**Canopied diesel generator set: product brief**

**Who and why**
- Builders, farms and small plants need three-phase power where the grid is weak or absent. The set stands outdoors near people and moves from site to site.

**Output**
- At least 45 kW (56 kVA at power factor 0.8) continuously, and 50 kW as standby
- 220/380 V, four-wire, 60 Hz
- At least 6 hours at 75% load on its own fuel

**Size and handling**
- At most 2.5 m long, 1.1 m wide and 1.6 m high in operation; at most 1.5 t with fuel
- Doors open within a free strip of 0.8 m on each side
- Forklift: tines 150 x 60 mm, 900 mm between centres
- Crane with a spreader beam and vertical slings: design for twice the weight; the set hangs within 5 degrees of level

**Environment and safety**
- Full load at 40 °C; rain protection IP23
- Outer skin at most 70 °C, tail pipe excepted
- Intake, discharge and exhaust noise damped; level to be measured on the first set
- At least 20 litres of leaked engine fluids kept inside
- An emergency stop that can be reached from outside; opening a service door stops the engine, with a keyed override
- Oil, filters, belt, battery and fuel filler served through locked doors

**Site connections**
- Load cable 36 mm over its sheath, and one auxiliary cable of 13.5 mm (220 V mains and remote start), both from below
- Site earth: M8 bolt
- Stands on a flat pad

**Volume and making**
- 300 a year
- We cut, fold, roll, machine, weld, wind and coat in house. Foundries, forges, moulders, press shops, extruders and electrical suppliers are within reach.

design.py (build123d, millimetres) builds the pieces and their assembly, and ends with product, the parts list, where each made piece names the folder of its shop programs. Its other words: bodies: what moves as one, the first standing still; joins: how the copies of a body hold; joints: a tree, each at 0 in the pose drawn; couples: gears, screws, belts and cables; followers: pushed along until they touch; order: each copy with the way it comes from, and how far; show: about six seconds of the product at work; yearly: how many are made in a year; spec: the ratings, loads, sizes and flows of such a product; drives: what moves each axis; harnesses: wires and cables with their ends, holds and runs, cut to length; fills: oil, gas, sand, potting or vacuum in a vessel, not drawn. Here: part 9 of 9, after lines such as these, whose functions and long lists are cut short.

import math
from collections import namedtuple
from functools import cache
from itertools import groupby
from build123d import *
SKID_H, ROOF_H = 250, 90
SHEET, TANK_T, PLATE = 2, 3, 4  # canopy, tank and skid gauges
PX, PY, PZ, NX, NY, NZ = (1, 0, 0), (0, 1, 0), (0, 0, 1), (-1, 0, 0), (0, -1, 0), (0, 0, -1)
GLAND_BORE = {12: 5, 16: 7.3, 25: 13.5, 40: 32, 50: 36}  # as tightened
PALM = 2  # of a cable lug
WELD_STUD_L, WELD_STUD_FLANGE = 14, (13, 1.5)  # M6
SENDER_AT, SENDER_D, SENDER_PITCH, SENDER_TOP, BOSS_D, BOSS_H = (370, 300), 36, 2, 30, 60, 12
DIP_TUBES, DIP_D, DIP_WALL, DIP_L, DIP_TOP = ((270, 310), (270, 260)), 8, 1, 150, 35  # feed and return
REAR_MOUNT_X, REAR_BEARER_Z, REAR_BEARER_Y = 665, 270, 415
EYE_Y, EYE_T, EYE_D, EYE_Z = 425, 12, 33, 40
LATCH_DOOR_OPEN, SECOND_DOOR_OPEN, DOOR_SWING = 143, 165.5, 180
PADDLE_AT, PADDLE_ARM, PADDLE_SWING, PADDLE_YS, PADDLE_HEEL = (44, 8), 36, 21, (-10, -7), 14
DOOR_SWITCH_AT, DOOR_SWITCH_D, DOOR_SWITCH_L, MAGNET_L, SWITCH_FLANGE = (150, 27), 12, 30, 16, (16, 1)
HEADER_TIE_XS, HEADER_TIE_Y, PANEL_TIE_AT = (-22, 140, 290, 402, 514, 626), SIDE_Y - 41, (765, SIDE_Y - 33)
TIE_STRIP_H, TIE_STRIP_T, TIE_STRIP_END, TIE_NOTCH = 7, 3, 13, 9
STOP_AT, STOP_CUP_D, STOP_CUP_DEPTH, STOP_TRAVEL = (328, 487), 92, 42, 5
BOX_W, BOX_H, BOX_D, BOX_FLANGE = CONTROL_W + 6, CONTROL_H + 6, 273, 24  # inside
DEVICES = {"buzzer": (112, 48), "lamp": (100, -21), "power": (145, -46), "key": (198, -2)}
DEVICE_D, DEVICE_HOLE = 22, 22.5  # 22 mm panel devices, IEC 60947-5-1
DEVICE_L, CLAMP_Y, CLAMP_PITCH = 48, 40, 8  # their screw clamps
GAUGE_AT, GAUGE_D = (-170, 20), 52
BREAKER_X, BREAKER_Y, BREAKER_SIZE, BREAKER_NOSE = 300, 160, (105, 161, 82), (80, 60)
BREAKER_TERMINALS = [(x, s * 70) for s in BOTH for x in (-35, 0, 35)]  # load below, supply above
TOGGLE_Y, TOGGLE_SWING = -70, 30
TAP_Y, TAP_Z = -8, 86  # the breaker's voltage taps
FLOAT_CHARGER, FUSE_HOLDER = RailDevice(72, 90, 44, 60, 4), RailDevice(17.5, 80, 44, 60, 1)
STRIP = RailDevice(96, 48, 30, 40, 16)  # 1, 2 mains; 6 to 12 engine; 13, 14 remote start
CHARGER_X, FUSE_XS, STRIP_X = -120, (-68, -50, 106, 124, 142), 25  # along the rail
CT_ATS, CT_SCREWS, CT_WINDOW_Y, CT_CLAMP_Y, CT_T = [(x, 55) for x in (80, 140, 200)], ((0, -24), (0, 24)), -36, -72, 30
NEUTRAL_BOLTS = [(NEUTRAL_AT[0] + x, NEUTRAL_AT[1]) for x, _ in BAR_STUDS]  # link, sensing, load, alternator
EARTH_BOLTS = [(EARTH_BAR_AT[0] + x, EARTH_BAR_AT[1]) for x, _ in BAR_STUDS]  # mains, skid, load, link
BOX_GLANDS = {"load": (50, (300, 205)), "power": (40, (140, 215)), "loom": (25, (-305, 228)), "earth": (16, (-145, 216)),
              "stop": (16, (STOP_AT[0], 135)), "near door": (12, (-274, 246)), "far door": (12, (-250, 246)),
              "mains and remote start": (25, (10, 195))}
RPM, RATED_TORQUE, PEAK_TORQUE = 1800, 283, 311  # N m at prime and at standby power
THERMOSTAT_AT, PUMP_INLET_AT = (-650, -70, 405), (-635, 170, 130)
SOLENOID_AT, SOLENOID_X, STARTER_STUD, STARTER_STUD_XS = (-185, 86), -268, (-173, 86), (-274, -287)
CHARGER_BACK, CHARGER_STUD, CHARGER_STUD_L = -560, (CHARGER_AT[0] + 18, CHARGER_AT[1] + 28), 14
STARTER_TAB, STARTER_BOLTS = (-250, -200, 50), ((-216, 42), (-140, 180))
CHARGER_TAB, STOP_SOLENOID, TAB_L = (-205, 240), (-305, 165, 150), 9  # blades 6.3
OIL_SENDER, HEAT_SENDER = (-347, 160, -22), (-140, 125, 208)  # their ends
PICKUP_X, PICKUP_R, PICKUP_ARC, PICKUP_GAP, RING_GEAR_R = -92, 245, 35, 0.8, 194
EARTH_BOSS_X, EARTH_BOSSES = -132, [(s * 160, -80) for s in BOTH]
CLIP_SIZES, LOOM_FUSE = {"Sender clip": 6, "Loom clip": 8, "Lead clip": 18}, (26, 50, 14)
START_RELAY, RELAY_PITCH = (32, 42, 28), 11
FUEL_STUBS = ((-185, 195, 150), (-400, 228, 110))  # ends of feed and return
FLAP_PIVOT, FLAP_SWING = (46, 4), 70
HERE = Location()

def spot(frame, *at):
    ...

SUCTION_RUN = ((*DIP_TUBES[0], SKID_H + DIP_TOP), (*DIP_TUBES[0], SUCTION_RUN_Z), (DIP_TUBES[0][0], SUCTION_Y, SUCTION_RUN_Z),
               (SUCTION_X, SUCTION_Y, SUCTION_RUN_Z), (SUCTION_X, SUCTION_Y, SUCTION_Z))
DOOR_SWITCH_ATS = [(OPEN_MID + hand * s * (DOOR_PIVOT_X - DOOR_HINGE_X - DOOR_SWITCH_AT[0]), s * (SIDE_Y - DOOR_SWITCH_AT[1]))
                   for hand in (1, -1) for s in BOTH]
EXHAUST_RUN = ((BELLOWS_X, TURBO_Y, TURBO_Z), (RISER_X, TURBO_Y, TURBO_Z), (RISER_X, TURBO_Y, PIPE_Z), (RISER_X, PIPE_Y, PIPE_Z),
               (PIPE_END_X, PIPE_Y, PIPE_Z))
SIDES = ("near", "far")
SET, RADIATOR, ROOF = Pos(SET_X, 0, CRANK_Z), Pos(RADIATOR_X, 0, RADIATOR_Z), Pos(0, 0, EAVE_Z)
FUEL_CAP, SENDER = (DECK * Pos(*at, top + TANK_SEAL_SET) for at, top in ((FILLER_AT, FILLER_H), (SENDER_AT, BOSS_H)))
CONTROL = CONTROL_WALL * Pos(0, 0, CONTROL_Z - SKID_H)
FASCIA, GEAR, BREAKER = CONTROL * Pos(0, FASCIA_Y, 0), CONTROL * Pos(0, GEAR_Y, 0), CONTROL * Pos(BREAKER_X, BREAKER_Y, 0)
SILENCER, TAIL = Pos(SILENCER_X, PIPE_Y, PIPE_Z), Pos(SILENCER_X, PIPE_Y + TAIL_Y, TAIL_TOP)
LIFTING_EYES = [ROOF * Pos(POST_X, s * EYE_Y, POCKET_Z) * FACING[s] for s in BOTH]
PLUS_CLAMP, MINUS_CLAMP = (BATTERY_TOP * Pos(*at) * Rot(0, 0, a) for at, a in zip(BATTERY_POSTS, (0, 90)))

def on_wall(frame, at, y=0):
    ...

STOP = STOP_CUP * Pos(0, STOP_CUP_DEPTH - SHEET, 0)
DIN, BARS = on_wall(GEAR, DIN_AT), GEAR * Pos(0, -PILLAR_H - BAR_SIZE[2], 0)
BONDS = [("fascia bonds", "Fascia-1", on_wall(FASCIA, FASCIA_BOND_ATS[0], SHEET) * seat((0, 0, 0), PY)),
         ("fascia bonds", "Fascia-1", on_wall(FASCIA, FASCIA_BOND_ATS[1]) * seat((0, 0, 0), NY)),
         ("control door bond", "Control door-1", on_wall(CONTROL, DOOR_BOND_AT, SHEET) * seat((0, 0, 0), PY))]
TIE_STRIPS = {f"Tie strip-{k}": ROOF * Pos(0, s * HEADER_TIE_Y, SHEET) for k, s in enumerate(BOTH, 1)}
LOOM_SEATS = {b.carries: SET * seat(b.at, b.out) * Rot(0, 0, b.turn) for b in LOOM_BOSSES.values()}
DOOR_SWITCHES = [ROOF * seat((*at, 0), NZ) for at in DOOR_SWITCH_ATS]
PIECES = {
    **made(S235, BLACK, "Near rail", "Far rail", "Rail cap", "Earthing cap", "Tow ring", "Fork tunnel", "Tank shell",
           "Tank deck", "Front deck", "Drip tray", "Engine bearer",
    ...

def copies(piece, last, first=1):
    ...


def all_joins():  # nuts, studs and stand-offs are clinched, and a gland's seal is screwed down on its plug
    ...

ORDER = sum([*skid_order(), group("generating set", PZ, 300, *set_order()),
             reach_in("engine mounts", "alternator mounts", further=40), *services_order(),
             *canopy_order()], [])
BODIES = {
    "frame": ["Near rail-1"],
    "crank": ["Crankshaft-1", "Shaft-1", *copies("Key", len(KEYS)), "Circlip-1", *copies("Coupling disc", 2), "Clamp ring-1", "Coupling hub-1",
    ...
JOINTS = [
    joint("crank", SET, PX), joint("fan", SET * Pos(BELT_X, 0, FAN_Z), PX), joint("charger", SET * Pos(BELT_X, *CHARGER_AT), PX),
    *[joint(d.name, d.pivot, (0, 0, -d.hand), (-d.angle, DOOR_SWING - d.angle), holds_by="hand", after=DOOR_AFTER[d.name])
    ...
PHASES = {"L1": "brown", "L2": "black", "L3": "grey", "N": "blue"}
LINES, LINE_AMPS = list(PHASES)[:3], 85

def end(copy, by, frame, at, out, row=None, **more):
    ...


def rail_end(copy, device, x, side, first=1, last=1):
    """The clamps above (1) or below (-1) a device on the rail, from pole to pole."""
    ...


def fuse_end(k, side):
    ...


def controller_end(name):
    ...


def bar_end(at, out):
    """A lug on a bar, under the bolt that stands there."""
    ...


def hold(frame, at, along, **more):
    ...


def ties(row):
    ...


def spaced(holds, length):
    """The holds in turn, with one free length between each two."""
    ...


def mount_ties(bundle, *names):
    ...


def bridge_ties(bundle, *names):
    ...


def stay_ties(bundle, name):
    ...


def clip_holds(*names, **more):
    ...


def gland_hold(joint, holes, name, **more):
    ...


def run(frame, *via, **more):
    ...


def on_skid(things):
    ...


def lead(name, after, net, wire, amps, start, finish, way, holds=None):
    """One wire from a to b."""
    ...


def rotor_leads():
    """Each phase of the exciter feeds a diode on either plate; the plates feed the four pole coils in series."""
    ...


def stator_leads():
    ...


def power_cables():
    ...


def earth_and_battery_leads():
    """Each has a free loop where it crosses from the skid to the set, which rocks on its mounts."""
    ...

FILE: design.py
def engine_loom():
    signal, braid, sleeve = "0.75 mm2", {"cover": "braid"}, {"cover": "sleeve"}
    blades = {"solenoid": ("Starter-1", STARTER_TAB, NX),
              "lamp": ("Charging alternator-1", (CHARGER_BACK, *CHARGER_TAB), PX),
              "fuel": ("Engine-1", STOP_SOLENOID, PX), "oil": ("Engine-1", OIL_SENDER, PY), "heat": ("Engine-1", HEAT_SENDER, PY)}
    ends = {**{name: end(copy, "spade 6.3", SET, at, out) for name, (copy, at, out) in blades.items()},
            "starter": end("Starter-1", "ring M8", SET, (STARTER_STUD_XS[0] - PALM, *STARTER_STUD), (0, 2, -1), NX),
            "charger": end("Charging alternator-1", "ring M6", SET, (CHARGER_BACK, *CHARGER_STUD), (0, 1, -2), PX),
            "fuse": end("Loom fuse-1", "spade 6.3", LOOM_SEATS["Loom fuse-1"], (0, LOOM_FUSE[1], LOOM_FUSE[2] / 2), PY, PX,
                        pitch=LOOM_FUSE[0] / 2),
            "start relay": end("Start relay-1", "spade 6.3", LOOM_SEATS["Start relay-1"], (0, START_RELAY[1], START_RELAY[2] / 2), PY, NX,
                               pitch=RELAY_PITCH),
            "block": end("Engine-1", "ring M8", SET, (EARTH_BOSS_X, *EARTH_BOSSES[1]), NZ, NX),
            "pickup": end("Engine-1", "lead", SET * Rot(PICKUP_ARC, 0, 0), (PICKUP_X, PICKUP_R, 0), PY),
            "level": end("Level sender-1", "Superseal 2", SENDER, (0, 0, SENDER_TOP), PZ, PX)}
    stay = stay_ties(13.6, "loom")
    holds = {**stay, **bridge_ties(13.6, "drop", "rear", "middle"), **bridge_ties(8, "near 1", "near 2"),
             **bridge_ties(11.4, "far 1", "far 2", "far 3"), **bridge_ties(5.4, "tank"),
             **clip_holds("sump", "near low", "near high", "housing low", "housing high", "far side")}
    return {
        "name": "Engine loom", "after": "@switchgear",
        "ends": {"relays": {"board": "Relay board-1", "ref": "J1"},
                 "strip": rail_end("Terminal strip-1", STRIP, STRIP_X, -1, 6, 12),
                 **on_skid(ends)},
        "holds": {"gland": gland_hold("box glands", BOX_GLANDS, "loom"), **mount_ties(10, "senders"), **on_skid(holds),
                  "near fork": hold(SET, (-395, -152, 25), PZ), "charger fork": hold(SET, (-510, -175, 185), (-1, 0, 2)),
                  "block fork": hold(SET, (-120, 165, -175), (-1, 0, 2))},
        "runs": [run(CONTROL, "gland", 100, "relays"),
                 run(CONTROL, "gland", 295, (-275, 205, -115), (-200, 208, -75), "senders", **braid),
                 run(CONTROL, "senders", 54, "strip"),
                 run(HERE, "gland", 98, *spaced(stay, 121), 140, "drop", 140, "rear", **braid),
                 run(HERE, "rear", 290, (REAR_MOUNT_X, -90, REAR_BEARER_Z + 17), "middle", cover="conduit 17"),
                 run(HERE, "middle", 144, "near 1", 144, "near 2", 238, (150, -90, 258), "sump", 180, (-40, -135, 303), "near low", 135,
                     "near high", 49, "near fork", **braid),
                 run(SET, "near fork", 53, "fuse"), run(SET, "near fork", 90, "start relay"),
                 run(SET, "near fork", 170, (-370, -145, 60), (-300, -135, 62), "starter", **sleeve),
                 run(SET, "near fork", 170, (-365, -185, 55), "solenoid", **sleeve),
                 run(SET, "near fork", 215, (-420, -178, 70), "charger fork", **sleeve),
                 run(SET, "charger fork", 125, (-550, -172, 245), "charger"),
                 run(SET, "charger fork", 90, (-520, -195, 228), "lamp"),
                 run(HERE, "middle", 150, "far 1", 130, "far 2", 130, "far 3", 145, "block fork", 145, "housing low", 112,
                     "housing high", **braid),
                 run(HERE, "far 2", 118, "tank", 170, (385, 270, 345), "level", **sleeve), run(SET, "block fork", 90, "block"),
                 run(SET, "block fork", 195, (-195, 152, -95), "far side", **sleeve),
                 run(SET, "far side", 200, (-235, 175, 10), (-320, 200, -15), "oil", **sleeve),
                 run(SET, "far side", 235, (-234, 160, 60), (-240, 165, 140), "fuel", **sleeve),
                 run(SET, "housing high", 175, (-138, 180, 185), "heat", **sleeve),
                 run(SET, "housing high", 285, (-135, 205, 175), (-105, 245, 195), "pickup")],
        "wires": [["BATTERY", "charger.1", "starter.1", "10 mm2 silicone black", 40],
                  ["BATTERY", "starter.1", "fuse.1", "2.5 mm2 silicone red", 3],
                  ["+12V", "fuse.2", "relays.2", "2.5 mm2 silicone red", 3], ["GND", "block.1", "relays.1", "2.5 mm2 black", 3],
                  ["START", "relays.3", "start relay.1", "1.5 mm2 silicone black", 0.2],
                  ["BATTERY", "starter.1", "start relay.2", "4 mm2 silicone red", 10],
                  ["SOLENOID", "start relay.3", "solenoid.1", "4 mm2 silicone black", 10],
                  ["FUEL", "relays.4", "fuel.1", "1.5 mm2 silicone white", 1.5],
                  ["D+", "lamp.1", "strip.1", f"{signal} black", 0.2], ["OIL", "oil.1", "strip.2", f"{signal} yellow", 0.02],
                  ["HEAT", "heat.1", "strip.3", f"{signal} green", 0.02], ["LEVEL", "level.1", "strip.4", f"{signal} violet", 0.05],
                  ["GND", "level.2", "strip.5", f"{signal} black", 0.05]],
        "cables": [{"kind": "2x0.5 screened cable", "d": 5.5, "from": "pickup", "to": "strip",
                    "cores": [["SPEED+", "1", "6", "white", 0.01], ["SPEED-", "2", "7", "brown", 0.01]]}]}


def panel_loom():
    devices = {"buzzer": "Buzzer-1", "lamp": "Alarm lamp-1", "power": "Power switch-1", "key": "Key switch-1"}
    inputs = (("D+", 1), ("OIL", 2), ("HEAT", 3), ("SPEED+", 6), ("SPEED-", 7), ("REMOTE", 8), ("REMOTE_RETURN", 9))
    plus, minus, signal, wrap = "1 mm2 red", "1 mm2 black", "0.75 mm2 blue", {"cover": "spiral"}
    return {
        "name": "Panel loom", "after": "@switchgear",
        "ends": {"board": {"board": "Relay board-1", "ref": "J2"}, "strip": rail_end("Terminal strip-1", STRIP, STRIP_X, 1, 6, 14),
                 "engine": controller_end("engine"), "supply": controller_end("supply"),
                 "gauge": end("Fuel gauge-1", "ferrule", on_wall(FASCIA, GAUGE_AT), (0, DEVICE_L, 0), PY, PX, pitch=CLAMP_PITCH),
                 **{name: end(copy, "ferrule", on_wall(FASCIA, DEVICES[name]), (0, CLAMP_Y, 1 - DEVICE_D / 2), NZ, PX,
                              pitch=CLAMP_PITCH)
                    for name, copy in devices.items()}},
        "holds": {**mount_ties(8.4, "relays", "fascia 1", "fascia 2"), **mount_ties(12, "loop", *ties("leaf")),
                  "fork": hold(CONTROL, (-165, 175, 150), (-1, 0, 2))},
        "runs": [run(CONTROL, "board", 65, "relays", 235, (-190, 215, 10), (-172, 178, 70), "fork", 75, "loop",
                     350, (-310, 160, 140), (-335, 130, 60), (-305, 100, -20), "leaf 1", 145, "leaf 2", 168, "fascia 1", 62, "fascia 2",
                     **wrap),
                 run(CONTROL, "strip", 85, "fork"),
                 run(CONTROL, "leaf 1", 190, (-185, 120, -40), (-172, 160, -10), "gauge"),
                 run(CONTROL, "leaf 2", 190, (-55, 130, -75), (-35, 172, -50), "engine"),
                 run(CONTROL, "leaf 2", 225, (-30, 120, -80), (12, 172, -50), "supply", cover="ties"),
                 run(CONTROL, "fascia 1", 105, (98, 110, -80), "lamp"),
                 run(CONTROL, "fascia 1", 195, (120, 118, -70), (122, 116, 0), "buzzer"),
                 run(CONTROL, "fascia 2", 70, "power"), run(CONTROL, "fascia 2", 160, (192, 110, -85), "key")],
        "wires": [["PANEL", "board.7", "power.1", plus, 0.5], ["PANEL", "power.1", "key.1", plus, 0.1],
                  ["GUARD", "key.2", "board.1", signal, 0.1], ["GND", "board.2", "supply.2", minus, 0.4],
                  ["GND", "board.3", "gauge.2", minus, 0.1], ["GND", "gauge.2", "strip.5", minus, 0.05],
                  *[["ON", a, b, plus, 0.4] for a, b in (("power.2", "supply.1"), ("supply.1", "gauge.1"), ("power.2", "lamp.1"),
                                                         ("lamp.1", "buzzer.1"))],
                  *[[net, a, f"supply.{k}", signal, 0.05] for k, (net, a) in enumerate((
                      ("GUARD", "key.2"), ("LAMP", "lamp.2"), ("HORN", "buzzer.2"), ("FUEL_COIL", "board.4"), ("STOP", "board.5"),
                      ("START_COIL", "board.6")), 3)],
                  ["LEVEL", "strip.4", "gauge.3", signal, 0.05],
                  *[[net, f"strip.{pole}", f"engine.{k}", signal, 0.05] for k, (net, pole) in enumerate(inputs, 1)]]}


def metering():
    """The controller reads the volts through three fuses, and the amps from the transformers."""
    lines = list(enumerate(LINES, 1))
    return [
        {"name": "Voltage taps", "after": "@switchgear",
         "ends": {**{f"tap {k}": end("Breaker-1", "spade 6.3", BREAKER, (BREAKER_TERMINALS[k + 2][0], TAP_Y, TAP_Z), PY)
                     for k, _ in lines},
                  **{f"fuse {k}": fuse_end(k + 2, 1) for k, _ in lines}},
         "holds": {**mount_ties(7.6, *ties("back")), "fork": hold(CONTROL, (BREAKER_X, 240, 110), (0, 1, 1))},
         "runs": [run(CONTROL, "tap 1", 95, "fork"), run(CONTROL, "tap 2", 85, "fork"), run(CONTROL, "tap 3", 95, "fork"),
                  run(CONTROL, "fork", 100, *spaced(ties("back"), 115), cover="sleeve"),
                  run(CONTROL, "back 3", 125, (-58, 238, 160), "fuse 1"), run(CONTROL, "back 3", 105, (-42, 238, 156), "fuse 2"),
                  run(CONTROL, "back 3", 90, (-25, 238, 152), "fuse 3")],
         "wires": [[net, f"tap {k}.1", f"fuse {k}.1", f"1.5 mm2 silicone {PHASES[net]}", 0.1] for k, net in lines]},
        {"name": "Metering", "after": "@switchgear",
         "ends": {**{f"fuse {k}": fuse_end(k + 2, -1) for k, _ in lines}, "bar": bar_end(NEUTRAL_BOLTS[1], PZ),
                  **{f"ct {k}": end(f"Current transformer-{k}", "ferrule", on_wall(GEAR, at), (0, CT_CLAMP_Y, -CT_T / 2), NZ, PX,
                                    pitch=CLAMP_PITCH) for k, at in enumerate(CT_ATS, 1)},
                  "volts": controller_end("volts"), "amps": controller_end("amps")},
         "holds": {"fork": hold(CONTROL, (-5, 228, -5), PX), "outer": hold(CONTROL, (110, 182, 5), NX),
                   "inner": hold(CONTROL, (52, 182, 5), NX), **mount_ties(13, "riser", *ties("ceiling"), *ties("meter"))},
         "runs": [run(CONTROL, "fuse 1", 85, "fork"), run(CONTROL, "fuse 2", 66, "fork"), run(CONTROL, "fuse 3", 50, "fork"),
                  run(CONTROL, "bar", 65, "fork"), run(CONTROL, "fork", 90, "riser"),
                  run(CONTROL, "ct 3", 115, (185, 184, 6), "outer"), run(CONTROL, "ct 2", 47, "outer"),
                  run(CONTROL, "ct 1", 45, "inner"), run(CONTROL, "outer", 60, "inner", 115, (30, 215, 12), "riser"),
                  run(CONTROL, "riser", 230, (20, 200, 140), "ceiling 1", 127, "ceiling 2", 250, (-280, 130, 165), (-300, 110, 110),
                      "meter 1", 112, "meter 2", cover="spiral"),
                  run(CONTROL, "meter 2", 195, (-75, 130, 85), (-40, 172, 72), "volts"),
                  run(CONTROL, "meter 2", 235, (-50, 120, 95), (5, 172, 75), "amps", cover="ties")],
         "wires": [*[[f"{net}_FUSED", f"fuse {k}.1", f"volts.{2 * k - 1}", f"1 mm2 600 V {PHASES[net]}", 0.1] for k, net in lines],
                   ["N", "bar.1", "volts.7", "1 mm2 600 V blue", 0.1],
                   *[[f"{net}_S{pole}", f"ct {k}.{pole}", f"amps.{2 * k - 2 + pole}", f"1.5 mm2 600 V {PHASES[net]}", 4.3]
                     for k, net in lines for pole in (1, 2)]]}]


def charger_and_stop_wiring():
    mains = (("MAINS_L", "brown"), ("MAINS_N", "blue"))
    return [
        *[lead(f"Mains {k}", "Float charger-1", net, f"1.5 mm2 {colour}", 0.3,
               rail_end("Terminal strip-1", STRIP, STRIP_X, 1, k, k),
               fuse_end(3 - k, 1), run(DIN, "a", (70, 110)[k - 1], (-35 - 3 * k, -26, 48 + 14 * k), "b"))
          for k, (net, colour) in enumerate(mains, 1)],
        *[lead(f"Charger mains {k}", "Float charger-1", f"{net}_FUSED", f"1.5 mm2 {colour}", 0.3, fuse_end(3 - k, -1),
               rail_end("Float charger-1", FLOAT_CHARGER, CHARGER_X, -1, k + 2, k + 2),
               run(DIN, "a", (100, 50)[k - 1], (-80, -34, 14 * k - 92), "b")) for k, (net, colour) in enumerate(mains, 1)],
        {"name": "Charger output", "after": "Float charger-1",
         "ends": {"charger": rail_end("Float charger-1", FLOAT_CHARGER, CHARGER_X, -1, 1, 2),
                  "board": {"board": "Relay board-1", "ref": "J4"}},
         "runs": [run(CONTROL, "charger", 53, "board")],
         "wires": [["GND", "charger.1", "board.2", "1.5 mm2 black", 3], ["PANEL", "charger.2", "board.1", "1.5 mm2 red", 3]]},
        {"name": "Stop button", "after": "@emergency stop",
         "ends": {"board": {"board": "Relay board-1", "ref": "J3"},
                  "switch": end("Stop switch-1", "ferrule", STOP, (0, DEVICE_L, 0), PY, PX, pitch=CLAMP_PITCH)},
         "holds": {**mount_ties(7.4, *ties("floor")), "gland": gland_hold("box glands", BOX_GLANDS, "stop")},
         "runs": [run(CONTROL, "board", 190, (-238, 215, -168), (-236, 155, -178), *spaced(ties("floor"), 138), 190,
                      (295, 135, -135), "gland", 93, "switch")],
         "cables": [{"kind": "2x1.5 cable", "d": GLAND_BORE[16], "from": "board", "to": "switch",
                     "cores": [["STOP", "1", "1", "blue", 0.1], ["GUARD", "2", "2", "brown", 0.1]]}]}]

def door_switch_cables():
    """A sleeved pair runs from the control box along each header, through both its switches; the relay board puts all in series."""
    d, ends, runs, wires, roofed, sleeve = GLAND_BORE[12], {}, [], [], {"after": "@roof 1"}, {"cover": "sleeve"}
    holds = {name: tie | roofed for name, tie in mount_ties(d, "near panel", "far panel").items()}
    holds |= mount_ties(d, *ties("across")) | mount_ties(1.4 * d, *ties("down"))
    for k, (side, strip, nets) in enumerate(zip(SIDES, TIE_STRIPS, (("PANEL", "DOORS"), ("DOORS", "GUARD"))), 1):
        header = {f"{side} header {x}": hold(TIE_STRIPS[strip], (x, 0, TIE_STRIP_H + d / 2), PX, tie=strip, **roofed)
                  for x in HEADER_TIE_XS}
        (x, y), (first, second, *others) = BOX_GLANDS[f"{side} door"][1], header
        for name, way, n in zip(("front", "rear"), (PX, (PY, NY)[k - 1]), sorted((k, k + 2), key=lambda n: DOOR_SWITCH_ATS[n - 1])):
            ends[f"{side} {name}"] = end(f"Door switch-{n}", "M8 3", DOOR_SWITCHES[n - 1], (0, 0, -DOOR_SWITCH_L), NZ, exit=way, **roofed)
        ends[f"{side} board"] = {"board": "Relay board-1", "ref": f"J{k + 4}"}
        holds |= {**header, f"{side} gland": gland_hold("box glands", BOX_GLANDS, f"{side} door")}
        runs += [run(HERE, f"{side} front", 110, first, 165, second, 153, *spaced(others, 115), 143, f"{side} panel", **sleeve),
                 run(HERE, second, 95, f"{side} rear", **sleeve),
                 run(CONTROL, "down 3", (180, 195)[k - 1], (x - 35, y + 15, -250), f"{side} gland", 100, f"{side} board", **sleeve)]
        wires += [[nets[0], f"{side} board.1", f"{side} front.1", "0.5 mm2 brown", 0.1],
                  [f"{side.upper()}_DOORS", f"{side} front.3", f"{side} rear.1", "0.5 mm2 black", 0.1],
                  [nets[1], f"{side} rear.3", f"{side} board.2", "0.5 mm2 blue", 0.1]]
    runs += [run(CONTROL, "far panel", 140, *spaced(ties("across"), 125), 130, "down 1", **sleeve),
             run(CONTROL, "near panel", 175, *spaced(ties("down"), 135), **sleeve)]
    return {"name": "Door switches", "after": "@switchgear", "ends": ends, "holds": holds, "runs": runs, "wires": wires}


def bonding_leads():
    """From the earth bar to the fascia, and on across the hinge to the control door."""
    wire = "4 mm2 flex green-yellow"
    back, front, door = (end(f"Weld stud M6-{k}", "ring M6", place, (0, 0, WELD_STUD_FLANGE[1]), out, PZ)
                         for k, ((_, _, place), out) in enumerate(zip(BONDS, (NX, NY, NY)), 1))
    return [lead("Fascia earth", "@switchgear", "PE", wire, 0, bar_end(EARTH_BOLTS[0], NZ), back,
                 run(CONTROL, "a", 100, "bond", 260, (-200, 125, -150), (-295, 110, -115), "b"), mount_ties(4.4, "bond")),
            lead("Door earth", "@control box", "PE", wire, 0, front, door, run(CONTROL, "a", 250, (-240, 42, -55), "b"))]


# Supplies and what they feed
#   220/380 V 60 Hz, 85 A prime, 95 A standby: stator leads, terminal board, Power through the current transformers to the breaker;
#     neutral to its bar, which is linked to the earth bar. The user's load cable leaves by the M50 glands.
#   Metering: the breaker's taps, three 2 A fuses, controller; the transformers' 5 A windings, controller.
#   Excitation: 220 V from the stator, regulator board, exciter field (60 V 2 A, 14 coils in series); the exciter's
#     armature, six diodes, pole coils (25 A).
#   12 V battery: plus in conduit to the starter (400 A while it cranks), minus through the battery switch to the block. The
#     starter's stud takes the charging alternator (40 A), and feeds its own solenoid through the start relay beside it.
#   12 V control: 20 A fuse on the engine, relay board; from there 15 A for fuel solenoid and start relay, and 5 A for power
#     switch, controller, gauge, lamp and buzzer. Both relays' coils are fed through the four door switches and the stop button,
#     in series; the key switch bridges the door switches, and only them, for a service run with open doors.
#   The user's 220 V mains and remote start come in by the M25 glands. Mains: terminal strip, two 2 A fuses,
#     float charger (3 A), relay board.
#   Inputs by the engine loom and the terminal strip: speed pickup, oil pressure, coolant temperature, charge lamp, fuel level.
#   Earth: the earth bar on brass pillars and the alternator's frame each go to the stud on the skid; fascia and control door
#     are bonded to the bar. The side doors carry nothing electric, and are earthed through their hinges.
HARNESSES = [*rotor_leads(), *stator_leads(), power_cables(), *earth_and_battery_leads(), engine_loom(), panel_loom(), *metering(),
             *charger_and_stop_wiring(), door_switch_cables(), *bonding_leads()]

product = {
    "name": "Canopied diesel generator set, 56 kVA, 60 Hz",
    "yearly": 300,
    "pieces": PIECES,
    "bodies": BODIES,
    "joins": all_joins(),
    "joints": JOINTS,
    "couples": [{"follows": "fan", "drive": "crank", "between": ["Fan pulley-1", "Crankshaft-1"], "belt": "Fan belt-1"},
                {"follows": "charger", "drive": "crank", "between": ["Charger pulley-1", "Crankshaft-1"], "belt": "Fan belt-1"}],
    "followers": [{"joint": f"{side} bolt", "between": [f"Latch bolt-{k}", f"Latch paddle-{k}"], "toward": -1}
                  for k, side in enumerate(SIDES, 1)],
    "drives": [{"joint": "crank", "by": ["Engine-1", "Crankshaft-1"], "rated": RATED_TORQUE, "peak": PEAK_TORQUE,
                "speed": RPM * 6, "brake": False}],
    "fills": [{"in": "Tank shell-1", "of": "diesel oil", "litres": 85}, {"in": "Radiator-1", "of": "water-glycol coolant", "litres": 12}],
    "harnesses": HARNESSES,
    "order": ORDER,
    "show": [
        {"move": {"lock": 90}, "seconds": 0.3},
        {"move": {"control door": 110}, "seconds": 0.7},
        {"move": {"power": 90, "key": 90}, "seconds": 0.3},
        {"move": {"crank": 360, "rain flap": 60}, "seconds": 0.8},
        {"move": {"crank": 1440, "breaker": TOGGLE_SWING}, "seconds": 1.5, "steady": True},
        {"move": {"crank": 2160, "control door": 0}, "seconds": 1, "steady": True},
        {"move": {"crank": 2880, "lock": 0, "near second door": -SECOND_DOOR_OPEN, "near paddle": PADDLE_SWING}, "seconds": 1,
         "steady": True},
        {"move": {"crank": 3600, "near latch door": -LATCH_DOOR_OPEN}, "seconds": 1, "steady": True},
        {"move": {"near paddle": 0, "stop button": STOP_TRAVEL, "rain flap": 0}, "seconds": 0.4},
    ],
    "spec": {
        "grams": 1220000,
        "volts": 380, "amps": 85, "hz": 60, "watts": 45000, "watts_lost": 5000, "ka": 0.9, "ip": "IP23", "cooling": "IC01",
        "flows": [{"of": "exhaust gas", "bar": 0.1, "in": EXHAUST_RUN[0], "out": spot(TAIL, 0, 0, -10),
                   "open": {"rain flap": FLAP_SWING}, "bore": 55},
                  *[{"of": "diesel oil", "bar": 0.3, **dict(zip(mouths, (spot(Pos(foot), 0, 0, 5), spot(SET, x, y - 10, z)))),
                     "bore": 5}
                    for foot, (x, y, z), mouths in zip((SUCTION_RUN[-1], (*DIP_TUBES[1], SKID_H - DIP_L)), FUEL_STUBS,
                                                       (("in", "out"), ("out", "in")))],
                  {"of": "water-glycol coolant", "bar": 0.9, "in": spot(SET, *THERMOSTAT_AT), "out": spot(SET, *PUMP_INLET_AT),
                   "bore": 1.5}],  # of each flat tube in the core
        "loads": [{"joint": "crank", "newton_metres": PEAK_TORQUE}, {"in": "Tank shell-1", "bar": 0.2},  # the tank's leak test
                  *[{"on": eye, "newtons": 12500, "way": PZ, "at": spot(place, 0, EYE_T / 2, EYE_Z + EYE_D / 2)}  # twice the weight
                    for eye, place in zip(copies("Lifting eye", 2), LIFTING_EYES)]],
        "mates": [["Engine-1", "SAE housing 3"], ["Adaptor-1", "SAE adaptor 3"], ["Crankshaft-1", "SAE flywheel 11.5"],
                  ["Coupling disc-1", "SAE disc 11.5"],
                  ["DIN rail-1", "DIN rail"], ["Fuse holder-1", "DIN foot"],
                  ["Battery-1", "battery post +", spot(PLUS_CLAMP, 0, 0, 0), PZ],
                  ["Battery-1", "battery post -", spot(MINUS_CLAMP, 0, 0, 0), PZ],
                  ["Fascia-1", "22 mm hole", spot(on_wall(FASCIA, DEVICES["key"]), 0, 0, 0), PX],
                  ["Control box-1", "gland hole M50", spot(CONTROL, *BOX_GLANDS["load"][1], -BOX_H / 2 - SHEET), NZ]],
    },
}
